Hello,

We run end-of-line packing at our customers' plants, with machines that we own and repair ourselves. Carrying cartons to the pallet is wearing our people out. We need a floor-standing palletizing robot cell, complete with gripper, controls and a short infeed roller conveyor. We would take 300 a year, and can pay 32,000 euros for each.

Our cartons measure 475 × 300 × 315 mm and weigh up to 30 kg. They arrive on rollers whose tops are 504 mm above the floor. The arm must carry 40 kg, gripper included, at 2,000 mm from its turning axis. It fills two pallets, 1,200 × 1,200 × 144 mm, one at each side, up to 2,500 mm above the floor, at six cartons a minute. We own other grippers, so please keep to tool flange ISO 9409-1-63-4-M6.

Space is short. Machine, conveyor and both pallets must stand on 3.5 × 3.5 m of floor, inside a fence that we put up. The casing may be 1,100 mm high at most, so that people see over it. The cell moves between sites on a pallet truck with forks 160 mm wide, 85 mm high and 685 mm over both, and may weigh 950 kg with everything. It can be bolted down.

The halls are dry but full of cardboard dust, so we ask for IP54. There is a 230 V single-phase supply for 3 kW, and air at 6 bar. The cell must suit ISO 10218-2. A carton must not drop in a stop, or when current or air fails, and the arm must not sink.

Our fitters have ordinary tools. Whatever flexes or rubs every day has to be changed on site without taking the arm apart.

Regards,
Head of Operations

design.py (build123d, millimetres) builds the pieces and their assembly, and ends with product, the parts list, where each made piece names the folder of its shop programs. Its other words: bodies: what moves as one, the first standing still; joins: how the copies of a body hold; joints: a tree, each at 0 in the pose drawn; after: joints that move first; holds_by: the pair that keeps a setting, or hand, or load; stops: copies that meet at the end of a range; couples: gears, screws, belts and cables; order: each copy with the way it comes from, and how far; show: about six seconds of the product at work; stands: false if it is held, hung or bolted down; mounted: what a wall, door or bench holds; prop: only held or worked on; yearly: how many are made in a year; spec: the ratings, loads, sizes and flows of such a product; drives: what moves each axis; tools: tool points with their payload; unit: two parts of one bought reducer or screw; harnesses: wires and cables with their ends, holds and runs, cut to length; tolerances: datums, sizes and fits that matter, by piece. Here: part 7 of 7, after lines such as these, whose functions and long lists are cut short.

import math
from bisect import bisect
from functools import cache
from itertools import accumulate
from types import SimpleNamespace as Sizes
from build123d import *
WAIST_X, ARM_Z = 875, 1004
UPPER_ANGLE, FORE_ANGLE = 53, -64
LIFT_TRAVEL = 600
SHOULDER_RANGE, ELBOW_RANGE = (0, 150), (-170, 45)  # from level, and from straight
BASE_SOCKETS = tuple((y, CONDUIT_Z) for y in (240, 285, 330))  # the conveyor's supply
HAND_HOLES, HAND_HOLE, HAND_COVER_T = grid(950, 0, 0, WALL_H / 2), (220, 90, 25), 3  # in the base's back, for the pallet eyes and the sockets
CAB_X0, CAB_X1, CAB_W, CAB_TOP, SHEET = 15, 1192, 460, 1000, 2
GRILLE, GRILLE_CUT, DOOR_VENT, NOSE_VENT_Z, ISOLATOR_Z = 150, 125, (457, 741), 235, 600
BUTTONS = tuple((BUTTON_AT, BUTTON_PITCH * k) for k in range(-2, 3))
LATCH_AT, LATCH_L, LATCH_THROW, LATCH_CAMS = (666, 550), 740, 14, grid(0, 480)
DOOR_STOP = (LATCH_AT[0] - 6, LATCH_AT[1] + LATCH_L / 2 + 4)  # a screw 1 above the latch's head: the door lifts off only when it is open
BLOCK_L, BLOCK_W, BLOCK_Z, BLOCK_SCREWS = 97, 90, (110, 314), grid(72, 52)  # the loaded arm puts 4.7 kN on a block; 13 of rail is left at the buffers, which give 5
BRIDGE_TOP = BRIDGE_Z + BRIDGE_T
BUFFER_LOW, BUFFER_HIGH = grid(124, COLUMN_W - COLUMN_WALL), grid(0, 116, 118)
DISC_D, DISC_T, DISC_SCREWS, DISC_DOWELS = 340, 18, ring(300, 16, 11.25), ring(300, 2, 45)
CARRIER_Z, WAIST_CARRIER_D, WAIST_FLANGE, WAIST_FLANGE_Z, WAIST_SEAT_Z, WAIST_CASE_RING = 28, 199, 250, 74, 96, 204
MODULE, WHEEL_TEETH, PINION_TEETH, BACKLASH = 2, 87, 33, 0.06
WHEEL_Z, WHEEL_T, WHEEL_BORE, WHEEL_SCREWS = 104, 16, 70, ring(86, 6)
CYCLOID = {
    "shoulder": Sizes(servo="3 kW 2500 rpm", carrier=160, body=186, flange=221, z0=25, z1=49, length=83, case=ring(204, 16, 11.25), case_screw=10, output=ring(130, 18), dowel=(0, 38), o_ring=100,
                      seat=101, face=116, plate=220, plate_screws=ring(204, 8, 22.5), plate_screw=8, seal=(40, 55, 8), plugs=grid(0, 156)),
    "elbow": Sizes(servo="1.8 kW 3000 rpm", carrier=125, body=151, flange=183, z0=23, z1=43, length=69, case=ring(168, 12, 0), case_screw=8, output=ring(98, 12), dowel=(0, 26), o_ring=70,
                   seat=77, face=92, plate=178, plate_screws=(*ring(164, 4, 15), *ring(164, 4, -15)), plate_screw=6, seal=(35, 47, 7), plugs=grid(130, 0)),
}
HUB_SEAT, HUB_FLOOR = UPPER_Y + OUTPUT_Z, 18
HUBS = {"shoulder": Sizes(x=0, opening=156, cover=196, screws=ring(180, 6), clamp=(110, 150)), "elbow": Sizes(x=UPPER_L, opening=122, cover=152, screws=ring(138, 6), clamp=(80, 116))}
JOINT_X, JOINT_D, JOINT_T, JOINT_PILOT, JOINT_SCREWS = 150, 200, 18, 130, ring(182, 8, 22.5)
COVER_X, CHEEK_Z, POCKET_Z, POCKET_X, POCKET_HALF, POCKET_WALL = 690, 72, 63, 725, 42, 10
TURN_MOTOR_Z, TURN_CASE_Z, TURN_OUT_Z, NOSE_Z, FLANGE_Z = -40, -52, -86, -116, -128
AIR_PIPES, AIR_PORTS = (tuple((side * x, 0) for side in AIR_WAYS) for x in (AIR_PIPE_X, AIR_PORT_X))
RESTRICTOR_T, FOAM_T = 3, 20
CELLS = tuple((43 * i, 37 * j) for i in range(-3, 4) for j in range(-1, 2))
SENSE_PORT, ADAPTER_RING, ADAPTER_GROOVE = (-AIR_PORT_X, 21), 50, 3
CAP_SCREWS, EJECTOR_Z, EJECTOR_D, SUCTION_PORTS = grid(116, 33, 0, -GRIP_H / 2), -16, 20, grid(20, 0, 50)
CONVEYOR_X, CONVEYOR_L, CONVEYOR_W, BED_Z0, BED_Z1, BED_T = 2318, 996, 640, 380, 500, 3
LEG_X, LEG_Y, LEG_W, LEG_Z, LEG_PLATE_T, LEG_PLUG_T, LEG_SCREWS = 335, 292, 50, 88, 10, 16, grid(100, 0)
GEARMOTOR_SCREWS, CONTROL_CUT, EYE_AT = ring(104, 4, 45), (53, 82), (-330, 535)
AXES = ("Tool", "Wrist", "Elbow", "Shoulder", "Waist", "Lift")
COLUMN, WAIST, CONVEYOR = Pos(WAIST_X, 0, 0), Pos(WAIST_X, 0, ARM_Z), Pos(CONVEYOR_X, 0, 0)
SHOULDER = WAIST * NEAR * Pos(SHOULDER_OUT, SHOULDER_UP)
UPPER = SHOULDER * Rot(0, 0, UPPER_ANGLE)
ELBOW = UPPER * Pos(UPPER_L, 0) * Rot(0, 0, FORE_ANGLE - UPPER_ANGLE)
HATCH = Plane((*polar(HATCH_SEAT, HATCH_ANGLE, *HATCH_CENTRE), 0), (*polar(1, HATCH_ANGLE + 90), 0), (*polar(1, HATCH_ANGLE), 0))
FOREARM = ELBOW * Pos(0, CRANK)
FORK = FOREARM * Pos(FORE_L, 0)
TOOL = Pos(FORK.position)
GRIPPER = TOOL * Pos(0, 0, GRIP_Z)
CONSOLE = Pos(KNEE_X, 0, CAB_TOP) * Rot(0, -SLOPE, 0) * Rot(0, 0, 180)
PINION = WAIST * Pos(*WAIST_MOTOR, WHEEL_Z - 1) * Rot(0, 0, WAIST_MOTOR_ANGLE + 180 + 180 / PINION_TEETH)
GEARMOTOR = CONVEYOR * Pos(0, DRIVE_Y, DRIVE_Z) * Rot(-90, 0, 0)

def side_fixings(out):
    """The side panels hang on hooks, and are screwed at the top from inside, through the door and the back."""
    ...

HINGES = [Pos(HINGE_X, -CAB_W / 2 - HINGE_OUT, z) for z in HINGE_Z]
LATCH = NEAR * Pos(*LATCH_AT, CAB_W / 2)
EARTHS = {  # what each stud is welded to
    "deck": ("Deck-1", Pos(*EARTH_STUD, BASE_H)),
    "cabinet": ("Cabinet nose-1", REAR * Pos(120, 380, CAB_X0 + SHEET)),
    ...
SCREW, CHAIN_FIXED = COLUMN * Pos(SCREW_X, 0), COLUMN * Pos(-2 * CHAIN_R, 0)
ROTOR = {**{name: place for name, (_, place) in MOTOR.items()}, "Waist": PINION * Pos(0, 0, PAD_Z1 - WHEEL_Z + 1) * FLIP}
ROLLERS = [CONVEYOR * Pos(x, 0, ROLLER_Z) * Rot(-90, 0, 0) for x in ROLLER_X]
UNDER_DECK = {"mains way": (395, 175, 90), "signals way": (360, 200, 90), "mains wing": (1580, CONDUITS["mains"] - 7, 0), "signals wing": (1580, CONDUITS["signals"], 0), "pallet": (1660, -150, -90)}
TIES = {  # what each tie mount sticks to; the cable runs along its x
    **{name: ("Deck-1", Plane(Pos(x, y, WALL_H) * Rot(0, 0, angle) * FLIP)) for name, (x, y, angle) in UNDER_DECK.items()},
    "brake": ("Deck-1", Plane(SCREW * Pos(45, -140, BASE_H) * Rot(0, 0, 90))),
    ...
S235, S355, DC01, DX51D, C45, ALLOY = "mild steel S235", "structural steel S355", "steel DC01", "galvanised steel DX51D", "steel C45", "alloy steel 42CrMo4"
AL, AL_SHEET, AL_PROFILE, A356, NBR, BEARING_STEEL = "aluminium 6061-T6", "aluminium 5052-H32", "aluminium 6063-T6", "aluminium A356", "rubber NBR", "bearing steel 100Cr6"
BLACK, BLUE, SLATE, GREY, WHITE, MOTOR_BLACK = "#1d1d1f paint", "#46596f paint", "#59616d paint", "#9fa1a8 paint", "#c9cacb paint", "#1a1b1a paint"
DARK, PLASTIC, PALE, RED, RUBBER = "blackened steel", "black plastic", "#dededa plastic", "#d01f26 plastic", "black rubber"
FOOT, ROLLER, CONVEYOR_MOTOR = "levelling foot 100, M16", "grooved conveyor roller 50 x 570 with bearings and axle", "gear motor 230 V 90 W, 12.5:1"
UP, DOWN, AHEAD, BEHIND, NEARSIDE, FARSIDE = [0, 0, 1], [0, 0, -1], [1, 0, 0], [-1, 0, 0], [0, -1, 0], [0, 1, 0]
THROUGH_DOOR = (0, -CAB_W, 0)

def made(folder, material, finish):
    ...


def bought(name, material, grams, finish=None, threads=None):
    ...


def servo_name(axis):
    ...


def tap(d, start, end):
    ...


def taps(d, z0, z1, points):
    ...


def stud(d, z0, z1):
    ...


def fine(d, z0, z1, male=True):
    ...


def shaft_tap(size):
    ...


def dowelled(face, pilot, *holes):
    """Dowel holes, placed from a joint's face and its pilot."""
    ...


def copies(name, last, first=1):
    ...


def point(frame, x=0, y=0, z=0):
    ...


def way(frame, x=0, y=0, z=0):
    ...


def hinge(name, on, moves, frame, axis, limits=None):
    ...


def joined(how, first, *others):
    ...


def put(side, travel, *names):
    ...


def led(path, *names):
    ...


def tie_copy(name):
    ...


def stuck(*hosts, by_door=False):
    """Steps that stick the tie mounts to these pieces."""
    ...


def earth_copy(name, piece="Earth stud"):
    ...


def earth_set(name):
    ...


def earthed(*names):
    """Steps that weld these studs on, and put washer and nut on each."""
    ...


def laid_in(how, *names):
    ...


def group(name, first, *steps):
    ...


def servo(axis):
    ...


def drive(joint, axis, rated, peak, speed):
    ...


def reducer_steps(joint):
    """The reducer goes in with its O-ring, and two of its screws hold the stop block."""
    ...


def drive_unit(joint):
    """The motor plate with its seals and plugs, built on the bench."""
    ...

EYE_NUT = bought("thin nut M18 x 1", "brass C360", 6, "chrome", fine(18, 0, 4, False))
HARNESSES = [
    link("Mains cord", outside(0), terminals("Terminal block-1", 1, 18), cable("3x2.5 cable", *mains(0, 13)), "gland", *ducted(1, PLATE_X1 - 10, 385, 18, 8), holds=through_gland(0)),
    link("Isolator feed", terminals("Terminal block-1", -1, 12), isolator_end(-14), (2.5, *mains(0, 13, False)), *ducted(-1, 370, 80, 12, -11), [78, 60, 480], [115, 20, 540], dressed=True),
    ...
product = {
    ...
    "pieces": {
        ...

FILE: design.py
        "Shoulder motor rotor": bought(servo_name("Shoulder"), C45, 2100, threads=shaft_tap("3 kW 2500 rpm")),
        "Shoulder motor brake": bought(servo_name("Shoulder"), AL, 1100, MOTOR_BLACK),
        "Shoulder motor encoder": bought(servo_name("Shoulder"), AL, 250, MOTOR_BLACK),
        "Shoulder motor bearing": bought(servo_name("Shoulder"), BEARING_STEEL, 125),
        "Shoulder motor screw": {"bought": "ISO4762 M8x25", "finish": DARK},
        "Elbow motor stator": bought(servo_name("Elbow"), AL, 3500, MOTOR_BLACK),
        "Elbow motor rotor": bought(servo_name("Elbow"), C45, 1200, threads=shaft_tap("1.8 kW 3000 rpm")),
        "Elbow motor brake": bought(servo_name("Elbow"), AL, 750, MOTOR_BLACK),
        "Elbow motor encoder": bought(servo_name("Elbow"), AL, 200, MOTOR_BLACK),

        "Elbow motor bearing": bought(servo_name("Elbow"), BEARING_STEEL, 105),
        "Elbow motor screw": {"bought": "ISO4762 M8x25", "finish": DARK},
        "Wrist motor stator": bought(servo_name("Wrist"), AL, 780, MOTOR_BLACK),
        "Wrist motor rotor": bought(servo_name("Wrist"), C45, 280, threads=shaft_tap("400 W")),
        "Wrist motor brake": bought(servo_name("Wrist"), AL, 300, MOTOR_BLACK),
        "Wrist motor encoder": bought(servo_name("Wrist"), AL, 80, MOTOR_BLACK),
        "Wrist motor bearing": bought(servo_name("Wrist"), BEARING_STEEL, 30),
        "Wrist motor screw": {"bought": "ISO4762 M5x12", "finish": DARK},
        "Tool motor stator": bought(servo_name("Tool"), AL, 780, MOTOR_BLACK),
        "Tool motor rotor": bought(servo_name("Tool"), C45, 280, threads=shaft_tap("400 W")),
        "Tool motor brake": bought(servo_name("Tool"), AL, 300, MOTOR_BLACK),
        "Tool motor encoder": bought(servo_name("Tool"), AL, 80, MOTOR_BLACK),
        "Tool motor bearing": bought(servo_name("Tool"), BEARING_STEEL, 30),
        "Tool motor screw": {"bought": "ISO4762 M5x16", "finish": DARK},
        "Stem flange": made("stem_flange", S355, BLACK),
        "Stem O-ring": {"bought": "ORING 5x1.5"},
        "Stem screw": {"bought": "ISO4762 M6x20", "finish": DARK},
        "Stem dowel": {"bought": "ISO2338 6x16"},
        "Stem": made("stem", S355, BLACK),
        "Adapter plate": made("adapter_plate", S355, BLACK),
        "Adapter screw": {"bought": "ISO4762 M8x20", "finish": DARK},
        "Feed pipe": made("feed_pipe", "stainless steel 304", "stainless steel"),
        "Feed O-ring": {"bought": "ORING 5x1.5"},
        "Adapter O-ring": {"bought": "ORING 50x2"},
        "Gripper chamber": made("gripper_chamber", AL_PROFILE, "aluminium"),
        "Ejector": bought("vacuum ejector cartridge 20 mm with non-return flaps, 5 bar 120 l/min, draws 33 l/min at -60 kPa, -90 kPa at most", "acetal (POM)", 30, PLASTIC),
        "Ejector O-ring": {"bought": "ORING 17x2"},
        "Ejector set screw": {"bought": "ISO4026 M4x5"},
        "Cap gasket": made("cap_gasket", NBR, RUBBER),
        "End cap": made("end_cap", AL, "aluminium"),
        "End cap screw": {"bought": "ISO4762 M4x16", "finish": DARK},
        "Restrictor gasket": made("restrictor_gasket", NBR, RUBBER),
        "Restrictor plate": made("restrictor_plate", AL_SHEET, "aluminium"),
        "Cell valve": bought("vacuum saving check valve M5 with 40 micron screen, shuts at 5 l/min, 0.5 bypass", AL, 2, threads=[stud(5, 0, -RESTRICTOR_T)]),
        "Restrictor screw": {"bought": "ISO10642 M3x10"},
        "Foam pad": made("foam_pad", "foam", RUBBER),
        "Carton": {**bought("corrugated carton 475 x 300 x 315", "card", 600, "#a4845c paint"), "prop": True},
        "Conveyor side": made("conveyor_side", S235, WHITE),
        "End stop": made("end_stop", S235, WHITE),
        "Drive tray": made("drive_tray", S235, WHITE),
        "Tray wall": made("tray_wall", S235, WHITE),
        "Tray grommet": bought("cable grommet 26 x 3", NBR, 5, RUBBER),
        "Joiner plate": made("joiner_plate", S235, DARK),
        "Joiner screw": {"bought": "ISO7380 M8x12"},
        "Gearmotor bracket": made("gearmotor_bracket", S235, WHITE),
        "Frame bolt": {"bought": "ISO4017 M8x16"},
        "Frame nut": {"bought": "ISO4032 M8"},
        "Leg": made("leg", S235, WHITE),
        "Leg plate": made("leg_plate", S235, WHITE),
        "Leg plug": made("leg_plug", S235, WHITE),
        "Cross brace": made("cross_brace", S235, WHITE),
        "Spine": made("spine", S235, WHITE),
        "Spine plug": made("spine_plug", S235, WHITE),
        "Brace sleeve": made("brace_sleeve", S235, WHITE),
        "Spine bolt": {"bought": "ISO4017 M8x50", "finish": DARK},
        "Leg screw": {"bought": "ISO4762 M8x12"},
        "Levelling foot": bought(FOOT, S235, 420, "zinc steel", [stud(16, 45, LEG_Z + 35)]),
        "Foot pad": bought(FOOT, "PA6", 110, "#8a6238 plastic"),
        "Foot nut": {"bought": "ISO4032 M16"},
        "Roller axle": bought(ROLLER, S235, 760, "zinc steel", [tap(8, (0, 0, end * (CONVEYOR_W / 2 - BED_T)), (0, 0, end * (CONVEYOR_W / 2 - BED_T - 16))) for end in (-1, 1)]),
        "Roller": bought(ROLLER, S235, 1150, "#dcdfe0 paint"),
        "Axle bolt": {"bought": "ISO4017 M8x16"},
        "Roller belt": bought("round belt 6 x 307", "TPU", 10, "#2f9e5b plastic"),
        "Drive belt": bought("round belt 6 x 481", "TPU", 16, "#2f9e5b plastic"),
        "Gearmotor": bought(CONVEYOR_MOTOR, AL, 4400, MOTOR_BLACK, taps(6, 0, -14, GEARMOTOR_SCREWS)),
        "Gearmotor shaft": bought(CONVEYOR_MOTOR, C45, 95),
        "Gearmotor screw": {"bought": "ISO4762 M6x16"},
        "Drive pulley": made("drive_pulley", AL, "aluminium"),
        "Drive pulley set screw": {"bought": "ISO4026 M5x16"},
        "Speed controller": bought("speed controller 230 V 90 W with switch, fuse and isolated run input", "ABS V0", 280, "#33352f plastic"),
        "Cross rod": made("cross_rod", "free-cutting steel 11SMnPb30", "zinc steel"),
        "Rod bolt": {"bought": "ISO4017 M8x16"},
        "Guide post": made("guide_post", AL, "aluminium"),
        "Post set screw": {"bought": "ISO4026 M6x10"},
        "Side guide": made("side_guide", AL_PROFILE, "aluminium"),
        "Wear strip": made("wear_strip", "HDPE", "#12804a plastic"),
        "Guide nut": bought("slot nut M6, 17 x 6", S235, 17, threads=[tap(6, (0, -3, 0), (0, -9, 0))]),
        "Guide screw": {"bought": "ISO4762 M6x25"},
        "Guide end": bought("guide rail lead-in end with finned plug", "PA6", 25, PLASTIC),
        "Guide cap": bought("guide rail end cap with finned plug", "PA6", 4, PLASTIC),
        "Eye tab": made("eye_tab", S235, WHITE),
        "Carton eye": bought("photoelectric sensor M18, 24 V PNP", "PBT-GF30", 45, PLASTIC, fine(18, 0, -30)),
        "Carton eye nut": EYE_NUT,
        "Pallet eye": bought("photoelectric sensor M18, 24 V PNP, short range, M12 socket", "PBT-GF30", 45, PLASTIC, fine(18, 1, 46)),
        "Pallet eye nut": EYE_NUT,
        "Tie mount": bought("self-adhesive cable tie mount 20 x 20", "PA6", 0.8, PLASTIC),
    },
    "bodies": {
        "frame": ["Deck-1"],
        "door": ["Door-1", *earth_set("door"), "Door rim-1", "Door seal-1", *copies("Hinge door leaf", 2), "Latch case-1", "Door grille-1"],
        "latch bolt": ["Latch bolt-1"],
        "column": ["Column-1", "Column top-1", *copies("Block shim", 4), *copies("Guide block", 4), *copies("Block screw", 16), "Nut bracket-1", *copies("Nut bracket screw", 4),
            "Ball nut-1", *copies("Ball nut screw", 4), "Column shelf-1", *copies("Column shelf nut", 2), *copies("Column shelf screw", 2), "Moving end bracket-1",
            "End bracket screw-3", "End bracket screw-4", "Trunk grommet-2", "Mounting disc-1", *copies("Disc screw", 16), *copies("Disc dowel", 2), "Arm base-1", "Cable tube-1",
            "Waist carrier-1", *copies("Waist carrier screw", 12), "Waist face O-ring-1", "Column grommet-1", *earth_set("column")],
        "lift screw": ["Ball screw-1", "Screw locknut-1", "Screw pulley-1", "Screw pulley key-1", "Screw pulley set screw-1", "Screw brake rotor-1"],
        "lift rotor": ["Lift pulley-1", "Lift pulley set screw-1", "Lift motor rotor-1"],
        "turret": ["Waist pin ring-1", *copies("Waist case screw", 13), "Waist O-ring-1", "Waist motor O-ring-1", "Centre bearing outer-1", "Waist lip seal-1", "Turret-1",
            *copies("Waist grease plug", 2), "Turret bracket-1", *copies("Turret bracket screw", 2), "Waist cable bush-1", "Waist grommet-1", "Turret grommet-1",
            "Shoulder pin ring-1", *copies("Shoulder case screw", 14), "Shoulder case O-ring-1", "Shoulder stop block-1", *copies("Shoulder block screw", 2),
            "Shoulder motor plate-1", *copies("Shoulder plate screw", 8), "Shoulder plate O-ring-1", "Shoulder lip seal-1",
            *copies("Shoulder grease plug", 2), "Waist motor stator-1", "Waist motor brake-1", "Waist motor encoder-1", *copies("Waist motor bearing", 2),
            *copies("Waist motor screw", 4), "Shoulder motor stator-1", "Shoulder motor brake-1", "Shoulder motor encoder-1", *copies("Shoulder motor bearing", 2),
            *copies("Shoulder motor screw", 4)],
        "waist gear": ["Waist centre gear-1", "Waist wheel-1", *copies("Waist wheel screw", 6), "Centre bearing inner-1"],
        "waist rotor": ["Waist pinion-1", *copies("Pinion set screw", 2), "Waist motor rotor-1"],
        "upper arm": ["Shoulder carrier-1", "Shoulder clamp ring-1", *copies("Shoulder output screw", 18), "Shoulder dowel-1", "Shoulder output O-ring-1", "Shoulder gasket-1", "Shoulder cover-1",
            *copies("Shoulder cover screw", 6), "Elbow carrier-1", "Elbow clamp ring-1", *copies("Elbow output screw", 12), "Elbow dowel-1", "Elbow output O-ring-1", "Elbow gasket-1",
            "Elbow cover-1", *copies("Elbow cover screw", 6), "Upper arm-1", "Shoulder dog-1", "Elbow dog-1", *copies("Dog screw", 8),
            *copies("Harness clamp", 2), *copies("Harness clamp screw", 4), "Plug bracket-1", *copies("Earth screw washer", 6, 5), *copies("Plug bracket screw", 2), *copies("Motor coupler", 3), *copies("Motor coupler nut", 3),
            "Feed union-1", "Feed union nut-1", "Sense union-1", "Sense union nut-1", *copies("Earth screw washer", 2), *copies("Earth screw", 2)],
        "shoulder rotor": ["Shoulder input gear-1", "Shoulder draw bolt-1", "Shoulder motor rotor-1"],
        "forearm": ["Elbow pin ring-1", *copies("Elbow case screw", 10), "Elbow case O-ring-1", "Elbow stop block-1", *copies("Elbow block screw", 2),
            "Elbow motor plate-1", *copies("Elbow plate screw", 8), "Elbow plate O-ring-1", "Elbow lip seal-1",
            *copies("Elbow grease plug", 2), "Elbow housing-1", "Elbow stop pad-1", "Elbow back gasket-1", *copies("Elbow back washer", 4), "Elbow back cover-1",
            *copies("Elbow back screw", 4), "Elbow cable bush-1", "Motor cable bush-1", "Forearm-1", *copies("Forearm washer", 8), *copies("Forearm screw", 8), "Forearm dowel-1", "Belt cover-1", "Wrist cover-1",
            *copies("Wrist gasket", 2), *copies("Wrist cover washer", 12), *copies("Wrist cover screw", 12), "Wrist motor bracket-1", *copies("Wrist bracket spacer", 4), *copies("Wrist bracket screw", 4),
            "Wrist belt-1", "Wrist circular spline-1", *copies("Wrist case screw", 10), "Wrist bearing outer-1", "Elbow motor stator-1", "Elbow motor brake-1", "Elbow motor encoder-1",
            *copies("Elbow motor bearing", 2), *copies("Elbow motor screw", 4), "Wrist motor stator-1", "Wrist motor brake-1", "Wrist motor encoder-1",
            *copies("Wrist motor bearing", 2), *copies("Wrist motor screw", 4), tie_copy("wires"), tie_copy("hose"), "Bearing retainer-1", *copies("Retainer screw", 4),
            *copies("Earth screw washer", 4, 3), *copies("Earth screw", 4, 3)],
        "elbow rotor": ["Elbow input gear-1", "Elbow draw bolt-1", "Elbow motor rotor-1"],
        "wrist rotor": ["Wrist motor pulley-1", "Wrist pulley set screw-1", "Wrist motor rotor-1"],
        "wrist input": ["Wrist input pulley-1", "Wrist pulley set screw-2", "Wrist wave generator-1"],
        "wrist": ["Wrist flexspline-1", *copies("Wrist output screw", 8), "Wrist bearing inner-1", "Trunnion-1", "Wrist body-1", "Tool motor plate-1", *copies("Tool plate screw", 4),
            "Tool circular spline-1", "Wrist nose-1", *copies("Nose screw", 6), *copies("Air plug", 2), *copies("Air pipe", 2), *copies("Pipe O-ring", 2), *copies("Air fitting", 2),
            *copies("Union seal", 3), "Tool motor stator-1", "Tool motor brake-1", "Tool motor encoder-1",
            *copies("Tool motor bearing", 2), *copies("Tool motor screw", 4), tie_copy("tool wires")],
        "tool": ["Tool flexspline-1", "Tool flange-1", *copies("Tool flange screw", 6), "Stem flange-1", *copies("Stem O-ring", 2), "Feed pipe-1", "Adapter O-ring-1", *copies("Stem screw", 4),
            "Stem dowel-1", "Stem-1", "Adapter plate-1", *copies("Adapter screw", 4), "Feed O-ring-1", "Gripper chamber-1", "Ejector-1", *copies("Ejector O-ring", 3),
            "Ejector set screw-1", *copies("Cap gasket", 2), *copies("End cap", 2), *copies("End cap screw", 8), "Restrictor gasket-1", "Restrictor plate-1",
            *copies("Cell valve", len(CELLS)), *copies("Restrictor screw", 10), "Foam pad-1", "Carton-1"],
        "tool rotor": ["Tool wave generator-1", "Tool draw bolt-1", "Tool motor rotor-1"],
        "conveyor shaft": ["Gearmotor shaft-1", "Drive pulley-1", "Drive pulley set screw-1"],
        **{f"roller {k}": [f"Roller-{k}"] for k in range(1, 11)},
    },
    "joins": [
        # Steel is MAG-welded, and ground flush on the cabinet; lift frame and column are stress-relieved before they are milled; the stem is TIG-welded; studs and bushes are stud-welded
        # The A356 castings are solution treated, quenched and aged to T6 before they are machined: 75 HB at least, EN 1706
        # Screws on lift, arm and gripper are class 12.9 and take thread locker; grease and air plugs take thread sealant
        *joined("weld", "Deck-1", *copies("Base side", 2), "Base front-1", "Base back-1", "Wing wall-1", *copies("Fork rib", 4), *copies("Wing end", 2)),
        *([earth_copy(name), host, "weld"] for name, (host, _) in EARTHS.items()),
        *(j for side in copies("Base side", 2) for j in joined("weld", side, "Base front-1", "Wing wall-1", *copies("Fork rib", 4))),
        *(j for end in copies("Wing end", 2) for j in joined("weld", end, "Base back-1", "Wing wall-1")),
        *joined("weld", "Pit floor-1", *copies("Base side", 2), *copies("Fork rib", 3, 2)), *(j for tube in copies("Conduit", 2) for j in joined("weld", tube, "Wing wall-1", *copies("Fork rib", 4))),
        *joined("weld", "Base front-1", *copies("Anchor pad", 2)), *joined("weld", "Base back-1", *copies("Anchor pad", 4, 3)),
        *(j for side in ("Near frame-1", "Far frame-1") for j in joined("weld", side, "Cabinet nose-1", "Back wall-1", "Cabinet top-1", "Console-1")),
        *joined("weld", "Console-1", "Cabinet nose-1", "Cabinet top-1"), *joined("weld", "Cabinet top-1", "Back wall-1"),
        *joined("weld", "Near frame-1", *copies("Cabinet foot", 3)), *joined("weld", "Far frame-1", *copies("Cabinet foot", 6, 4)),
        *joined("weld", "Door-1", "Door rim-1", *copies("Hinge door leaf", 2), "Latch case-1"), *joined("weld", "Near frame-1", *copies("Hinge frame leaf", 2), *copies("Latch keeper", 2)),
        *joined("weld", "Far panel-1", "Door rim-2"), *joined("weld", "Back panel-1", "Back rim-1"),
        *(j for k in (1, 2) for j in joined("weld", f"Side panel-{k}", f"Side rim-{k}", *copies("Side panel bush", 2 * k, 2 * k - 1), *copies("Panel hook", 2 * k, 2 * k - 1))),
        *joined("weld", "Lift foot-1", *copies("Lift upright", 2), *copies("Drive pedestal", 2)), *joined("weld", "Lift head-1", *copies("Lift upright", 2)), *joined("weld", "Lift upright-1", *copies("Limit tab", 2)),
        *joined("weld", "Column-1", "Column top-1"), *joined("weld", "Stem-1", "Stem flange-1", "Adapter plate-1"),
        *(j for k in range(1, 5) for j in joined("weld", f"Leg-{k}", f"Leg plate-{k}", f"Leg plug-{k}", f"Cross brace-{(k + 1) // 2}")),
        *joined("weld", "Spine-1", *copies("Spine plug", 2)), *([f"Cross brace-{3 - k}", f"Brace sleeve-{k}", "weld"] for k in (1, 2)),
        *joined("weld", "Drive tray-1", "Gearmotor bracket-1", *copies("Tray wall", 2)), *joined("weld", "Conveyor side-1", "Eye tab-1"),
        *([tie_copy(name), host, "glue"] for name, (host, _) in TIES.items()),
        *joined("glue", "Cabinet nose-1", "Far corner-1", "Near corner-1"), *joined("glue", "Deck-1", "Sill seal-1"),
        *joined("glue", "Door-1", "Door seal-1"), *joined("glue", "Near frame-1", "Side seal-1"), *joined("glue", "Far frame-1", "Door seal-2", "Side seal-2"), *joined("glue", "Back wall-1", "Back seal-1"),
        *joined("glue", "Lift head-1", "Head seal-1", "Sensing edge-1", *copies("Column wiper", 2)), *joined("glue", "Trunnion-1", "Wrist bearing inner-1"),  # the bearing with retaining compound
        *joined("glue", "Elbow housing-1", "Elbow stop pad-1"), *joined("glue", "Wrist nose-1", *copies("Air pipe", 2)), *joined("glue", "Feed pipe-1", "Stem flange-1", "Adapter plate-1"), *joined("glue", "Restrictor plate-1", "Foam pad-1"),
        # Clinch parts, m6 dowels, lip seals and ribbed bushes bring their own oversize, and are drawn at the size of their holes
        *joined("press", "Far frame-1", *copies("Panel standoff", 6)), *joined("press", "Back wall-1", *copies("Panel standoff", 10, 7)), *joined("press", "Column shelf-1", *copies("Column shelf nut", 2)),
        *joined("press", "Mounting plate-1", *copies("Board standoff", 6)), *joined("press", "Column top-1", *copies("Disc dowel", 2)), *joined("press", "Arm base-1", "Cable tube-1"),
        *joined("press", "Near frame-1", "Door stop nut-1"), *joined("press", "Column-1", "Column grommet-1"), *([f"Bridge dowel-{k}", f"Drive pedestal-{k}", "press"] for k in (1, 2)),
        *joined("press", "Turret-1", "Centre bearing outer-1", "Waist lip seal-1"), *joined("press", "Waist centre gear-1", "Centre bearing inner-1"),
        *joined("press", "Upper arm-1", "Shoulder dowel-1", "Elbow dowel-1"), *joined("press", "Forearm-1", "Forearm dowel-1"),
        *joined("press", "Shoulder motor plate-1", "Shoulder lip seal-1"), *joined("press", "Elbow motor plate-1", "Elbow lip seal-1"),
        *joined("press", "Elbow housing-1", "Elbow cable bush-1", "Motor cable bush-1"), *joined("press", "Turret-1", "Waist cable bush-1"),
        *(j for k in (1, 2) for j in joined("press", f"Conduit-{k}", f"Conduit bush-{k}", f"Conduit bush-{k + 2}")),
        *joined("press", "Trunnion-1", "Wrist body-1"), *joined("press", "Forearm-1", "Wrist bearing outer-1"), *joined("press", "Tool flange-1", "Stem dowel-1"),
        *(j for k in (1, 2) for j in joined("press", f"Side guide-{k}", f"Guide end-{k}", f"Guide cap-{k}")),
        *joined("snap", "Door-1", "Door grille-1"), *joined("snap", "Cabinet nose-1", "Filter fan-1"),
        *joined("snap", "Console-1", "Touch screen-1"), *joined("snap", "Drive tray-1", "Speed controller-1"),  # drawn tight from behind by the screw clips that come with them
        *joined("snap", "DIN rail-1", "Breaker-1", "Safety relay-1", "Mains filter-1", *copies("Contactor", 2), "Terminal block-1", "Power supply-1", "Motion controller-1", "Conveyor breaker-1"),
    ],
    "joints": [
        {"name": "lift", "type": "slide", "on": "frame", "moves": "column", "at": point(COLUMN, z=BLOCK_Z[0]), "axis": UP, "range": [0, LIFT_TRAVEL]},
        hinge("waist", "column", "turret", WAIST * Pos(0, 0, WAIST_FLANGE_Z), UP, [-180, 180]),
        hinge("shoulder", "turret", "upper arm", SHOULDER, NEARSIDE, [a - UPPER_ANGLE for a in SHOULDER_RANGE]),
        hinge("elbow", "upper arm", "forearm", ELBOW, NEARSIDE, [a + UPPER_ANGLE - FORE_ANGLE for a in ELBOW_RANGE]),
        hinge("wrist", "forearm", "wrist", FORK, NEARSIDE, [-35 + FORE_ANGLE, 215 + FORE_ANGLE]),
        hinge("tool turn", "wrist", "tool", TOOL * Pos(0, 0, TURN_OUT_Z), UP, [-360, 360]),
        hinge("lift screw", "frame", "lift screw", SCREW * Pos(0, 0, BRIDGE_TOP), UP),
        hinge("lift rotor", "frame", "lift rotor", ROTOR["Lift"], UP),
        hinge("waist gear", "turret", "waist gear", WAIST * Pos(0, 0, WHEEL_Z), UP),
        hinge("waist rotor", "turret", "waist rotor", ROTOR["Waist"], UP),
        hinge("shoulder rotor", "turret", "shoulder rotor", ROTOR["Shoulder"], NEARSIDE),
        hinge("elbow rotor", "forearm", "elbow rotor", ROTOR["Elbow"], NEARSIDE),
        hinge("wrist input", "forearm", "wrist input", FORK * Pos(0, 0, POCKET_Z), NEARSIDE),
        hinge("wrist rotor", "forearm", "wrist rotor", ROTOR["Wrist"], NEARSIDE),
        hinge("tool rotor", "wrist", "tool rotor", ROTOR["Tool"], UP),
        hinge("conveyor", "frame", "conveyor shaft", GEARMOTOR, FARSIDE),
        *(hinge(f"roller {k}", "frame", f"roller {k}", place, FARSIDE) for k, place in enumerate(ROLLERS, 1)),
        {**hinge("door", "frame", "door", HINGES[0], DOWN, [0, 105]), "after": {"door latch": LATCH_THROW}, "holds_by": ["Latch bolt-1", "Latch keeper-1"]},
        {"name": "door latch", "type": "slide", "on": "door", "moves": "latch bolt", "at": point(LATCH, z=11), "axis": UP, "range": [0, LATCH_THROW], "holds_by": ["Latch bolt-1", "Latch case-1"]},
    ],
    "stops": [{"joint": "lift", "at": 0, "between": ["Column-1", "Lower buffer-1"]}, {"joint": "lift", "at": LIFT_TRAVEL, "between": ["Nut bracket-1", "Upper buffer-1"]},
              {"joint": "door", "at": 0, "between": ["Latch case-1", "Near frame-1"]}, *({"joint": "door latch", "at": at, "between": ["Latch bolt-1", "Latch case-1"]} for at in (0, LATCH_THROW))],
    "couples": [
        {"follows": "lift screw", "drive": "lift", "ratio": -36, "between": ["Ball screw-1", "Ball nut-1"], "unit": True},
        {"follows": "lift rotor", "drive": "lift screw", "between": ["Lift pulley-1", "Screw pulley-1"], "belt": "Lift belt-1"},
        {"follows": "waist gear", "drive": "waist", "ratio": -36.75, "between": ["Waist centre gear-1", "Waist carrier-1"], "unit": True},
        {"follows": "waist rotor", "drive": "waist gear", "ratio": -WHEEL_TEETH / PINION_TEETH, "between": ["Waist pinion-1", "Waist wheel-1"]},
        {"follows": "shoulder rotor", "drive": "shoulder", "ratio": 161, "between": ["Shoulder input gear-1", "Shoulder carrier-1"], "unit": True},
        {"follows": "elbow rotor", "drive": "elbow", "ratio": -145.61, "between": ["Elbow input gear-1", "Elbow carrier-1"], "unit": True},
        {"follows": "wrist input", "drive": "wrist", "ratio": -100, "between": ["Wrist wave generator-1", "Wrist flexspline-1"], "unit": True},
        {"follows": "wrist rotor", "drive": "wrist input", "between": ["Wrist motor pulley-1", "Wrist input pulley-1"], "belt": "Wrist belt-1"},
        {"follows": "tool rotor", "drive": "tool turn", "ratio": -80, "between": ["Tool wave generator-1", "Tool flexspline-1"], "unit": True},
        # The round belts are stretched 10% and slip at about 60 N, and so run without a guard; each half of the bed has its own, and the heaviest carton takes 24 N
        *({"follows": f"roller {k}", "drive": "conveyor", "between": [f"Roller-{k}", "Drive pulley-1"], "belt": f"Drive belt-{k - 4}"} for k in (5, 6)),
        *({"follows": f"roller {k}", "drive": f"roller {j}", "between": [f"Roller-{k}", f"Roller-{j}"], "belt": f"Roller belt-{min(j, k) - (k > 5)}"}
          for k, j in [*((k, k + 1) for k in range(4, 0, -1)), *((k, k - 1) for k in range(7, 11))]),
    ],
    # Motor torque x ratio x efficiency, or what reducer or belt bears where that is lower; the speeds are those of the empty arm
    # With 40 kg on the flange, gripper included, the controller keeps the tool upright and under 3.5 m/s2: that asks 66 N m of the wrist,
    # 55 of the 91 N m that the tool's bearing takes, and 19 of the 41 N m that would open the pad's outer cells at -60 kPa
    "drives": [
        drive("lift", "Lift", 5400, 9000, 165),  # 4.8 N m, 2:1, 10 mm lead, 0.9; the load puts 4 N m on the screw, whose own brake holds 12 without the belt
        drive("waist", "Waist", 370, 1100, 180),  # 4.8 N m, 96.9:1, 0.8; its main bearings take 2,450 N m of tilt (4,900 in a crash stop): 1,550 at rest, 2,100 at 3.5 m/s2
        drive("shoulder", "Shoulder", 1480, 3060, 120),  # 11.5 N m, 161:1, 0.8, at 3,220 of the motor's top 4,000 rpm; the reducer bears that up to a mean 8 rpm
        drive("elbow", "Elbow", 695, 1500, 150),  # 6 N m, 145.61:1, 0.8; likewise up to 9 rpm
        drive("wrist", "Wrist", 76, 150, 210),  # 1.27 N m, 100:1, 0.6
        drive("tool turn", "Tool", 34, 74, 210),  # the reducer's rating
        {"joint": "conveyor", "by": ["Gearmotor-1", "Gearmotor shaft-1"], "rated": 6, "peak": 8, "speed": 650},
    ],
    "tools": [{"on": "Tool flange-1", "at": point(TOOL, z=FLANGE_Z), "payload_kg": 40}],
    "harnesses": HARNESSES,
    # Each dowel hole is reamed in the set-up that cuts its pilot
    "tolerances": {
        "Upper arm": dowelled((CYCLOID["shoulder"].o_ring / 2, 0, HUB_SEAT), (0, 0, HUB_SEAT + 1), *((hub.x + CYCLOID[joint].dowel[0], CYCLOID[joint].dowel[1], HUB_SEAT - 5) for joint, hub in HUBS.items())),
    },
    "order": [
        # Base
        {"put": ["Deck-1"]},
        put(DOWN, 140, *copies("Base side", 2)), put(DOWN, 140, "Base front-1", "Wing wall-1", *copies("Fork rib", 4)), put(AHEAD, 1300, *copies("Conduit", 2)),
        put(DOWN, 140, "Base back-1"), put(DOWN, 140, *copies("Wing end", 2)),
        put(DOWN, 40, "Pit floor-1"), put(BEHIND, 20, *copies("Anchor pad", 2)), put(AHEAD, 20, *copies("Anchor pad", 4, 3)),
        put(BEHIND, 40, *copies("Anchor bracket", 2)), put(AHEAD, 40, *copies("Anchor bracket", 4, 3)),
        put(BEHIND, 30, *copies("Anchor bracket bolt", 8)), put(AHEAD, 30, *copies("Anchor bracket bolt", 16, 9)),
        put(AHEAD, 320, *copies("Pallet eye", 2)), put(AHEAD, 320, *copies("Pallet eye nut", 2)), put(DOWN, 140, *map(tie_copy, UNDER_DECK)), put(UP, 40, "Deck grommet-1", tie_copy("brake")),
        *(led([(20 * side, 0, 0), (0, 0, -140)], *copies("Conduit bush", last, last - 1)) for side, last in ((-1, 2), (1, 4))),
        put(AHEAD, 30, "Supply socket-1", *copies("Signal socket", 2)), *(led([(-20, 0, 0), (0, HAND_HOLES[1][0] - y, HAND_HOLES[1][1] - z), (60, 0, 0)], f"Socket nut-{k}") for k, (y, z) in enumerate(BASE_SOCKETS, 1)),
        # Lift
        group("lift frame", ["Lift foot-1"], put(UP, 40, *copies("Lift upright", 2), *copies("Drive pedestal", 2)), put(UP, 40, "Lift head-1"), put(NEARSIDE, 30, *copies("Limit tab", 2)),
              put(UP, 950, *copies("Guide rail", 2)), put(NEARSIDE, 40, *copies("Rail screw", 11)), put(FARSIDE, 40, *copies("Rail screw", 22, 12)),
              *(led([(0, 0, 11), (0, -y / 2, 0), (3 * x, 0, 0)], f"Lower buffer-{k}") for k, (x, y) in enumerate(BUFFER_LOW, 1)),
              put(BEHIND, 50, *copies("Limit sensor", 2)), put(AHEAD, 12, *copies("Limit sensor nut", 2)), put(DOWN, 20, *copies("Upper buffer", 2))),
        put(UP, 140, "@lift frame"), put(UP, 260, *copies("Lift foot screw", 8)), *stuck(*copies("Lift upright", 2)),
        group("column", ["Column-1"], put(UP, 40, "Column top-1"), put(UP, 30, *copies("Disc dowel", 2)),
              put(FARSIDE, 10, *copies("Block shim", 2)), put(NEARSIDE, 10, *copies("Block shim", 4, 3)),
              put(FARSIDE, 30, *copies("Guide block", 2)), put(NEARSIDE, 30, *copies("Guide block", 4, 3)), put(FARSIDE, 40, *copies("Block screw", 8)), put(NEARSIDE, 40, *copies("Block screw", 16, 9)),
              group("column shelf", ["Column shelf-1"], put(AHEAD, 10, *copies("Column shelf nut", 2)), put(UP, 20, "Trunk grommet-2"), put(DOWN, 20, "Moving end bracket-1"), put(UP, 20, *copies("End bracket screw", 4, 3))),
              put(DOWN, 320, "@column shelf"), put(BEHIND, 30, *copies("Column shelf screw", 2))),
        put(UP, 940, "@column"), put(BEHIND, 30, "Column grommet-1"), *earthed("column"), put(AHEAD, 200, "Column wiper-1"), put(BEHIND, 200, "Column wiper-2"), put(UP, 60, "Head seal-1", "Sensing edge-1"),
        group("screw drive", ["Ball screw-1", "Ball nut-1"], put(UP, 700, "Nut bracket-1"), put(DOWN, 40, *copies("Ball nut screw", 4)), put(UP, 30, "Floating support-1"),
              group("bridge", ["Drive bridge-1"], put(UP, 30, "Fixed support-1"), put(UP, 40, *copies("Fixed support screw", 4))), put(DOWN, 120, "@bridge"), put(DOWN, 70, "Screw locknut-1"),
              put(AHEAD, 15, "Screw pulley key-1"), put(DOWN, 60, "Screw pulley-1"), put(AHEAD, 30, "Screw pulley set screw-1"), put(DOWN, 60, *copies("Brake spacer", 3)),
              put(DOWN, 30, "Screw brake-1", "Screw brake rotor-1"), put(UP, 140, *copies("Brake screw", 3))),
        put(AHEAD, 250, "@screw drive"), put(UP, 60, *copies("Bridge dowel", 2)), put(UP, 60, *copies("Bridge screw", 4)),
        put(AHEAD, 45, *copies("Nut bracket screw", 4)), put(DOWN, 30, *copies("Floating support screw", 4)),
        group("lift motor", servo("Lift"), put(DOWN, 40, "Lift pulley-1"), put(BEHIND, 20, "Lift pulley set screw-1")),
        put(AHEAD, 150, "Motor nut plate-1"), put(UP, 70, "@lift motor"), led([(0, 0, 300), (250, 0, 0)], *copies("Lift motor screw", 4)),
        laid_in("wound", "Lift belt-1"),  # all belts are endless: they are slipped over their wheels before these are set and screwed fast
        group("frame shelf", ["Frame shelf-1"], put(UP, 20, "Trunk grommet-1")), put(BEHIND, 40, "@frame shelf"), put(BEHIND, 20, *copies("Frame shelf screw", 2)),
        laid_in("threaded", "Energy chain-1"), put(BEHIND, 80, "Fixed end bracket-1"), put(UP, 20, *copies("End bracket screw", 2)),
        # Electrics and cabinet
        group("electrics", ["Mounting plate-1"], put(FARSIDE, 20, *copies("Board standoff", 6)),
              put(NEARSIDE, 30, *(f"{axis} servo drive-1" for axis in AXES)),
              put(NEARSIDE, 30, "DIN rail-1", *copies("Wiring duct", 2), "Vacuum valve-1", "Air regulator-1", "IO board-1"), put(NEARSIDE, 20, "Vacuum switch-1", *copies("Device screw", 16), *copies("Duct screw", 6), *copies("Board screw", 6)),
              put(NEARSIDE, 30, "Breaker-1", "Safety relay-1", "Mains filter-1", *copies("Contactor", 2), "Terminal block-1", "Power supply-1", "Motion controller-1", "Conveyor breaker-1")),
        put(UP, 40, "@electrics"), put(UP, 20, *copies("Mounting plate screw", 3)), *earthed("deck", "trunk"), put(UP, 30, "Braking resistor-1"), put(UP, 60, *copies("Resistor screw", 2)),
        group("near frame", ["Near frame-1"], put(FARSIDE, 20, "Door stop nut-1")),
        group("far frame", ["Far frame-1"], put(NEARSIDE, 20, *copies("Panel standoff", 6))), group("back wall", ["Back wall-1"], put(BEHIND, 20, *copies("Panel standoff", 10, 7))),
        group("cabinet", ["Cabinet nose-1"], put(AHEAD, 30, "@near frame"), put(AHEAD, 30, "@far frame"), put(AHEAD, 30, "@back wall"),
              put(DOWN, 40, *copies("Cabinet foot", 6)), put(UP, 40, "Cabinet top-1"), put(way(CONSOLE, z=1), 60, "Console-1"), put(NEARSIDE, 20, *copies("Hinge frame leaf", 2), *copies("Latch keeper", 2)),
              put(way(CONSOLE, z=1), 60, "Far corner-1", "Near corner-1"), *earthed("cabinet", "strap", "far strap", "side 1 strap", "side 2 strap", "back strap")),
        put(UP, 900, "Sill seal-1"), put(UP, 20, *copies("Cabinet spacer", 6)), put(UP, 900, "@cabinet"), *(led([(0, 0, 70), (0, 100 * side, 0)], *copies("Cabinet screw", 6)[side > 0::2]) for side in (-1, 1)),
        *stuck("Near frame-1", "Far frame-1", "Cabinet nose-1", "Console-1", by_door=True), led([(0, 0, -140), THROUGH_DOOR], tie_copy("edge")),
        put(BEHIND, 70, "Filter fan-1"), put(BEHIND, 70, "Isolator-1", "Isolator handle-1"), led([(200, 0, 0), THROUGH_DOOR], "Isolator block-1"),
        put(way(CONSOLE, z=1), 60, "Touch screen-1", "Screen glass-1"), put(way(CONSOLE, z=1), 60, "Stop button-1", "Halt button-1", *copies("Console button", 3)),
        *(led([way(CONSOLE, z=-45), (0, y, 0), (150, 0, -100), THROUGH_DOOR], f"Button nut-{k}") for k, (_, y) in enumerate(BUTTONS, 1)),
        put(UP, 50, "Green lamp base-1", "Green lamp-1"), put(UP, 50, "Red lamp base-1", "Red lamp-1"), led([(0, 0, -140), THROUGH_DOOR], *copies("Lamp nut", 2)),
        put(NEARSIDE, 30, "Side seal-1"), put(FARSIDE, 30, "Door seal-2", "Side seal-2"), put(AHEAD, 30, "Back seal-1"),
        group("far panel", ["Far panel-1"], put(NEARSIDE, 20, "Door rim-2"), *earthed("far panel"), put(FARSIDE, 30, *copies("Cable gland", 2), "Reset gland-1", "Air inlet-1"), put(NEARSIDE, 20, *copies("Gland nut", 4))),
        put(FARSIDE, 40, "@far panel"), put(FARSIDE, 20, *copies("Panel screw", 6)),
        # Conveyor
        group("stand", ["Spine-1"], put(UP, 60, *copies("Spine plug", 2)), put(UP, 60, *copies("Cross brace", 2)),
              put(AHEAD, 60, "Brace sleeve-1"), put(BEHIND, 60, "Brace sleeve-2"), put(AHEAD, 60, "Spine bolt-1"), put(BEHIND, 60, "Spine bolt-2"),
              put(UP, 100, *copies("Leg", 4)), put(UP, 20, *copies("Leg plate", 4)), put(DOWN, 20, *copies("Leg plug", 4)), *stuck("Leg-2"),
              *(step for k in range(1, 5) for step in (group(f"foot {k}", [f"Levelling foot-{k}", f"Foot pad-{k}"], put(UP, 60, f"Foot nut-{k}")), put(DOWN, 50, f"@foot {k}")))),
        group("conveyor drive", ["Drive tray-1"], put(UP, 30, "Gearmotor bracket-1"), put(UP, 240, *copies("Tray wall", 2)), *earthed("conveyor"), put(DOWN, 20, "Tray grommet-1"),
              put(NEARSIDE, 50, "Gearmotor-1", "Gearmotor shaft-1"), put(FARSIDE, 25, *copies("Gearmotor screw", 4)),
              put(FARSIDE, 40, "Drive pulley-1"), put(AHEAD, 25, "Drive pulley set screw-1"), put(NEARSIDE, 110, "Speed controller-1")),
        group("conveyor", ["Conveyor side-1"], put(UP, 20, "Eye tab-1"), put(NEARSIDE, 40, "Carton eye-1"), put(FARSIDE, 40, "Carton eye nut-1"),
              put(NEARSIDE, 60, "Joiner plate-1"), put(DOWN, 20, *copies("Joiner screw", 2)), group("near side", ["Conveyor side-2"], put(FARSIDE, 60, "Joiner plate-2"), put(DOWN, 20, *copies("Joiner screw", 4, 3))),
              *(step for k in (1, 2) for step in (
                  group(f"rod {k}", [f"Cross rod-{k}"], put(FARSIDE, 90, f"Guide post-{k}"), put(NEARSIDE, 90, f"Guide post-{5 - k}"), put(DOWN, 20, f"Post set screw-{k}", f"Post set screw-{5 - k}")),
                  put(NEARSIDE, 30, f"@rod {k}"), put(FARSIDE, 25, f"Rod bolt-{k + 2}"))),
              put(NEARSIDE, 30, *copies("Roller axle", 10), *copies("Roller", 10)), put(FARSIDE, 25, *copies("Axle bolt", 20, 11)), laid_in("wound", *copies("Roller belt", 8)),
              put(NEARSIDE, 60, "@near side"), put(NEARSIDE, 25, *copies("Axle bolt", 10), *copies("Rod bolt", 2)), put(DOWN, 100, "@conveyor drive"), put(BEHIND, 50, "End stop-1"),
              put(NEARSIDE, 25, *copies("Frame bolt", 4)), put(FARSIDE, 25, *copies("Frame bolt", 8, 5)),
              *(led([(0, side * 70, 0), (0, 0, -50), (140, 0, 0), (0, 0, -300)], *copies("Frame nut", last, last - 3)) for side, last in ((1, 4), (-1, 8))),
              laid_in("wound", *copies("Drive belt", 2)), put(DOWN, 300, "@stand"), put(UP, 220, *copies("Leg screw", 8)),
              *(step for k, side, inward in ((1, FARSIDE, NEARSIDE), (2, NEARSIDE, FARSIDE)) for step in (
                  group(f"guide {k}", [f"Side guide-{k}"], put(AHEAD, 800, *copies("Guide nut", 2 * k, 2 * k - 1)), put(AHEAD, 930, f"Wear strip-{k}"),
                        put(AHEAD, 40, f"Guide end-{k}"), put(BEHIND, 20, f"Guide cap-{k}")),
                  put(inward, 20, f"@guide {k}"), put(side, 30, *copies("Guide screw", 2 * k, 2 * k - 1))))),
        put(AHEAD, 300, "@conveyor"),
        # Waist
        group("waist", ["Turret-1"], put(DOWN, 80, "Waist lip seal-1"), put(DOWN, 70, "Centre bearing inner-1", "Centre bearing outer-1"),
              group("waist reducer", ["Waist pin ring-1", "Waist carrier-1", "Waist centre gear-1"], put(UP, 60, "Waist O-ring-1"), put(UP, 50, "Waist wheel-1"), put(UP, 40, *copies("Waist wheel screw", 6))),
              put(DOWN, 70, "@waist reducer"), put(DOWN, 50, *copies("Waist case screw", 13)),
              put(DOWN, 10, "Waist face O-ring-1"), group("arm base", ["Arm base-1"], put(DOWN, 160, "Cable tube-1")), put(DOWN, 150, "@arm base"), put(DOWN, 30, "Mounting disc-1"), put(DOWN, 50, *copies("Waist carrier screw", 12)),
              put(UP, 15, *copies("Waist grease plug", 2), "Waist cable bush-1", "Waist motor O-ring-1")),
        put(UP, 60, "@waist"), *(led([(0, 0, 40), (x, y, 0)], f"Disc screw-{k}") for k, (x, y) in enumerate(DISC_SCREWS, 1)),  # tightened through the drum's flute, before the motor's brake holds the turret
        # Shoulder
        *reducer_steps("Shoulder"),
        drive_unit("Shoulder"), put(NEARSIDE, 40, "@Shoulder drive"), put(NEARSIDE, 35, *copies("Shoulder plate screw", 8)),
        put(NEARSIDE, 70, *servo("Shoulder")), put(NEARSIDE, 30, *copies("Shoulder motor screw", 4)), put(FARSIDE, 80, "Shoulder draw bolt-1"),
        group("waist motor", servo("Waist"), put(DOWN, 60, "Waist pinion-1"), put(way(PINION, x=1), 20, *copies("Pinion set screw", 2))), put(UP, 100, "@waist motor"), put(UP, 30, *copies("Waist motor screw", 4)),
        group("turret bracket", ["Turret bracket-1"], put(UP, 20, "Waist grommet-1"), put(FARSIDE, 20, "Turret grommet-1")), put(FARSIDE, 100, "@turret bracket"), put(FARSIDE, 20, *copies("Turret bracket screw", 2)),
        group("upper arm", ["Upper arm-1"], put(NEARSIDE, 30, "Shoulder dowel-1", "Elbow dowel-1", "Shoulder dog-1", "Elbow dog-1"), put(NEARSIDE, 30, *copies("Dog screw", 8)),
              group("plug bracket", ["Plug bracket-1"], *(step for name in ("Motor coupler-2", "Motor coupler-1", "Motor coupler-3", "Feed union-1", "Sense union-1")
                                                          for step in (put(way(UPPER, x=-1), 30, name), put(way(UPPER, x=1), 40, name.replace("-", " nut-"))))),
              put(FARSIDE, 30, "@plug bracket"), put(FARSIDE, 60, *copies("Earth screw washer", 6, 5)), put(FARSIDE, 60, *copies("Plug bracket screw", 2)),
              put(FARSIDE, 20, *copies("Earth screw washer", 2)), put(FARSIDE, 20, *copies("Earth screw", 2))),
        put(FARSIDE, 10, "Shoulder output O-ring-1"), put(FARSIDE, 30, "@upper arm"), put(FARSIDE, 80, "Shoulder clamp ring-1"), put(FARSIDE, 100, *copies("Shoulder output screw", 18)),
        # Elbow
        group("elbow", ["Elbow housing-1"], *reducer_steps("Elbow"),
              drive_unit("Elbow"), put(NEARSIDE, 80, "@Elbow drive"), put(NEARSIDE, 80, *copies("Elbow plate screw", 8)), put(NEARSIDE, 100, *servo("Elbow")), put(NEARSIDE, 30, *copies("Elbow motor screw", 4)),
              put(FARSIDE, 70, "Elbow draw bolt-1"), put(FARSIDE, 10, "Elbow output O-ring-1"), put(way(ELBOW, x=1), 20, "Elbow stop pad-1"), put(FARSIDE, 20, "Elbow cable bush-1"), put(NEARSIDE, 20, "Motor cable bush-1")),
        put(NEARSIDE, 40, "@elbow"), put(FARSIDE, 80, "Elbow clamp ring-1"), put(FARSIDE, 100, *copies("Elbow output screw", 12)),

        # Forearm and wrist
        group("forearm", ["Forearm-1"], put(way(FOREARM, x=-1), 30, "Forearm dowel-1"), *stuck("Forearm-1"), put(DOWN, 200, "Wrist body-1"),
              put(NEARSIDE, 50, "Wrist circular spline-1", "Wrist flexspline-1", "Wrist wave generator-1"), put(NEARSIDE, 30, *copies("Wrist case screw", 10)), put(FARSIDE, 130, *copies("Wrist output screw", 8)),
              put(FARSIDE, 40, "Trunnion-1"), put(FARSIDE, 30, "Wrist bearing inner-1", "Wrist bearing outer-1"), put(FARSIDE, 30, "Bearing retainer-1", *copies("Earth screw washer", 4, 3)),
              put(FARSIDE, 30, *copies("Retainer screw", 4), *copies("Earth screw", 4, 3)),
              put(NEARSIDE, 30, "Wrist input pulley-1"), put(way(FORK, x=1), 20, "Wrist pulley set screw-2"),
              group("wrist motor", servo("Wrist"), put(NEARSIDE, 40, "Wrist motor bracket-1"), put(FARSIDE, 20, *copies("Wrist motor screw", 4)), put(NEARSIDE, 30, "Wrist motor pulley-1"), put(way(FORK, x=-1), 20, "Wrist pulley set screw-1")),
              put(NEARSIDE, 30, *copies("Wrist bracket spacer", 4)), put(NEARSIDE, 150, "@wrist motor"), put(NEARSIDE, 50, *copies("Wrist bracket screw", 4)), laid_in("wound", "Wrist belt-1")),
        put(way(FOREARM, x=1), 30, "@forearm"),
        *(led([way(FOREARM, x=40), way(FOREARM, 0, 0.2 * y, 0.2 * z), way(FOREARM, z=math.copysign(250, z))], f"Forearm {piece}-{k}") for k, (y, z) in enumerate(JOINT_SCREWS, 1) for piece in ("washer", "screw")),
        group("tool motor", ["Tool motor plate-1"], put(UP, 40, *servo("Tool")), put(UP, 20, *copies("Tool motor screw", 4)), put(DOWN, 30, "Tool wave generator-1"), put(DOWN, 20, "Tool draw bolt-1"), *stuck("Tool motor stator-1"),
              put(UP, 140, *copies("Air fitting", 2)), put(DOWN, 20, *copies("Pipe O-ring", 2))),
        put(DOWN, 150, "@tool motor"), put(DOWN, 30, *copies("Tool plate screw", 4)), put(DOWN, 40, "Tool circular spline-1", "Tool flexspline-1"),
        group("nose", ["Wrist nose-1"], put(UP, 60, *copies("Air pipe", 2)), put(AHEAD, 15, "Air plug-1"), put(BEHIND, 15, "Air plug-2"), put(DOWN, 40, *copies("Union seal", 3))),
        put(DOWN, 70, "@nose"), put(DOWN, 80, *copies("Nose screw", 6)),
        group("tool flange", ["Tool flange-1"], put(DOWN, 20, "Stem dowel-1")), put(DOWN, 40, "@tool flange"), put(DOWN, 60, *copies("Tool flange screw", 6)),
        # Covers
        put(AHEAD, 20, *copies("Hand hole cover", 2)), put(AHEAD, 20, *copies("Hand hole screw", 8)),
        put(FARSIDE, 20, "Shoulder gasket-1", "Elbow gasket-1"), put(FARSIDE, 20, "Shoulder cover-1", "Elbow cover-1", *copies("Harness clamp", 2)),
        put(FARSIDE, 50, *copies("Shoulder cover screw", 6), *copies("Elbow cover screw", 6), *copies("Harness clamp screw", 4)),
        put(way(ELBOW, *HATCH.z_dir), 20, "Elbow back gasket-1"), put(way(ELBOW, *HATCH.z_dir), 20, *copies("Elbow back washer", 4)),
        put(way(ELBOW, *HATCH.z_dir), 40, "Elbow back cover-1"), put(way(ELBOW, *HATCH.z_dir), 40, *copies("Elbow back screw", 4)),
        *(step for k, side, cover in ((1, NEARSIDE, "Belt cover-1"), (2, FARSIDE, "Wrist cover-1")) for step in (
            put(side, 30, f"Wrist gasket-{k}"), put(side, 30, *copies("Wrist cover washer", 6 * k, 6 * k - 5)),
            put(side, 50, cover), put(side, 50, *copies("Wrist cover screw", 6 * k, 6 * k - 5)),
            group(f"side panel {k}", [f"Side rim-{k}"], put(side, 20, f"Side panel-{k}"), put([-v for v in side], 20, *copies("Side panel bush", 2 * k, 2 * k - 1), *copies("Panel hook", 2 * k, 2 * k - 1)),
                  *earthed(f"side {k} panel")),
            led([(0, 0, 14), [40 * v for v in side]], f"@side panel {k}"))),
        *(led([way(place, z=20), (0, 0, 700 - place.position.Z), *([way(place, z=100), (100, 0, 0)] if place.position.X > WAIST_X else [(-100, 0, 0), THROUGH_DOOR])], f"Side panel screw-{k}")
          for k, place in enumerate(side_fixings(-SHEET), 1)),
        group("back panel", ["Back rim-1"], put(AHEAD, 20, "Back panel-1"), *earthed("back panel")), put(AHEAD, 30, "@back panel"), put(AHEAD, 20, *copies("Panel screw", 10, 7)),
        group("door", ["Door-1"], put(FARSIDE, 20, "Door rim-1"), put(FARSIDE, 20, *copies("Hinge door leaf", 2)), put(FARSIDE, 20, "Latch case-1", "Latch bolt-1"),
              *earthed("door"), put(FARSIDE, 20, "Door seal-1")),
        led([(0, 0, 26), (0, -40, 0)], "@door"),  # the door is hung and its stop screwed in while it is open; then it is shut and latched
        led([(0, 60, 0), (DOOR_VENT[0] - DOOR_STOP[0], 0, DOOR_VENT[1] - DOOR_STOP[1]), THROUGH_DOOR], "Door stop screw-1"), put(NEARSIDE, 40, "Door grille-1"),
        # Gripper
        group("ejector", ["Ejector-1"], put(BEHIND, 45, "Ejector O-ring-2"), put(BEHIND, 15, "Ejector O-ring-1"), put(AHEAD, 15, "Ejector O-ring-3")),
        group("gripper", ["Gripper chamber-1"], put(AHEAD, 180, "@ejector"), put(DOWN, 30, "Ejector set screw-1"),
              put(AHEAD, 10, "Cap gasket-1"), put(BEHIND, 10, "Cap gasket-2"), put(AHEAD, 20, "End cap-1"), put(BEHIND, 20, "End cap-2"),
              put(AHEAD, 25, *copies("End cap screw", 4)), put(BEHIND, 25, *copies("End cap screw", 8, 5)),
              put(DOWN, 10, "Restrictor gasket-1"), group("pad", ["Restrictor plate-1"], put(UP, 20, *copies("Cell valve", len(CELLS))), put(DOWN, 20, "Foam pad-1")),
              put(DOWN, 30, "@pad"), put(DOWN, 40, *copies("Restrictor screw", 10)), put(UP, 10, "Feed O-ring-1", "Adapter O-ring-1")),
        group("stem", ["Stem-1"], put(UP, 20, "Stem flange-1"), put(DOWN, 20, "Adapter plate-1"), put(UP, 160, "Feed pipe-1"), put(UP, 10, *copies("Stem O-ring", 2))),
        put(DOWN, 30, "@stem"), put(DOWN, 30, *copies("Stem screw", 4)), put(DOWN, 30, "@gripper"), put(UP, 30, *copies("Adapter screw", 4)),
        put(AHEAD, 1000, "Carton-1"),
    ],
    "show": [
        {"move": {"lift": 200, "shoulder": 8, "elbow": 0, "wrist": -8}, "seconds": 1},
        {"move": {"lift": 450, "waist": -100, "shoulder": 8, "elbow": 14, "wrist": -22, "tool turn": 100}, "seconds": 2.2},
        {"move": {"lift": 150, "shoulder": -24, "elbow": 18, "wrist": 6}, "seconds": 1.8},
        {"move": {"lift": 350, "waist": 0, "shoulder": 8, "elbow": 0, "wrist": -8, "tool turn": 0, "conveyor": -720}, "seconds": 1.5},
        {"move": {"lift": 0, "shoulder": 0, "elbow": 0, "wrist": 0}, "seconds": 1},
    ],
    "stands": False,
    "mounted": [*copies("Anchor bracket", 4), *copies("Foot pad", 4)],  # the brackets take M16 floor anchors; the conveyor only stands on its pads
    "spec": {"grams": 815000, "volts": 230, "watts": 3000, "ip": 54,
             "flows": [{"of": "air", "bar": 6, "in": point(TOOL, *AIR_PIPES[0], TURN_MOTOR_Z), "out": point(GRIPPER, 8, 0, EJECTOR_Z), "bore": 2},
                       {"of": "air", "bar": 0.7, "in": point(TOOL, *AIR_PIPES[1], TURN_MOTOR_Z), "out": point(GRIPPER, *SENSE_PORT, -5), "bore": 1.5}]},
}
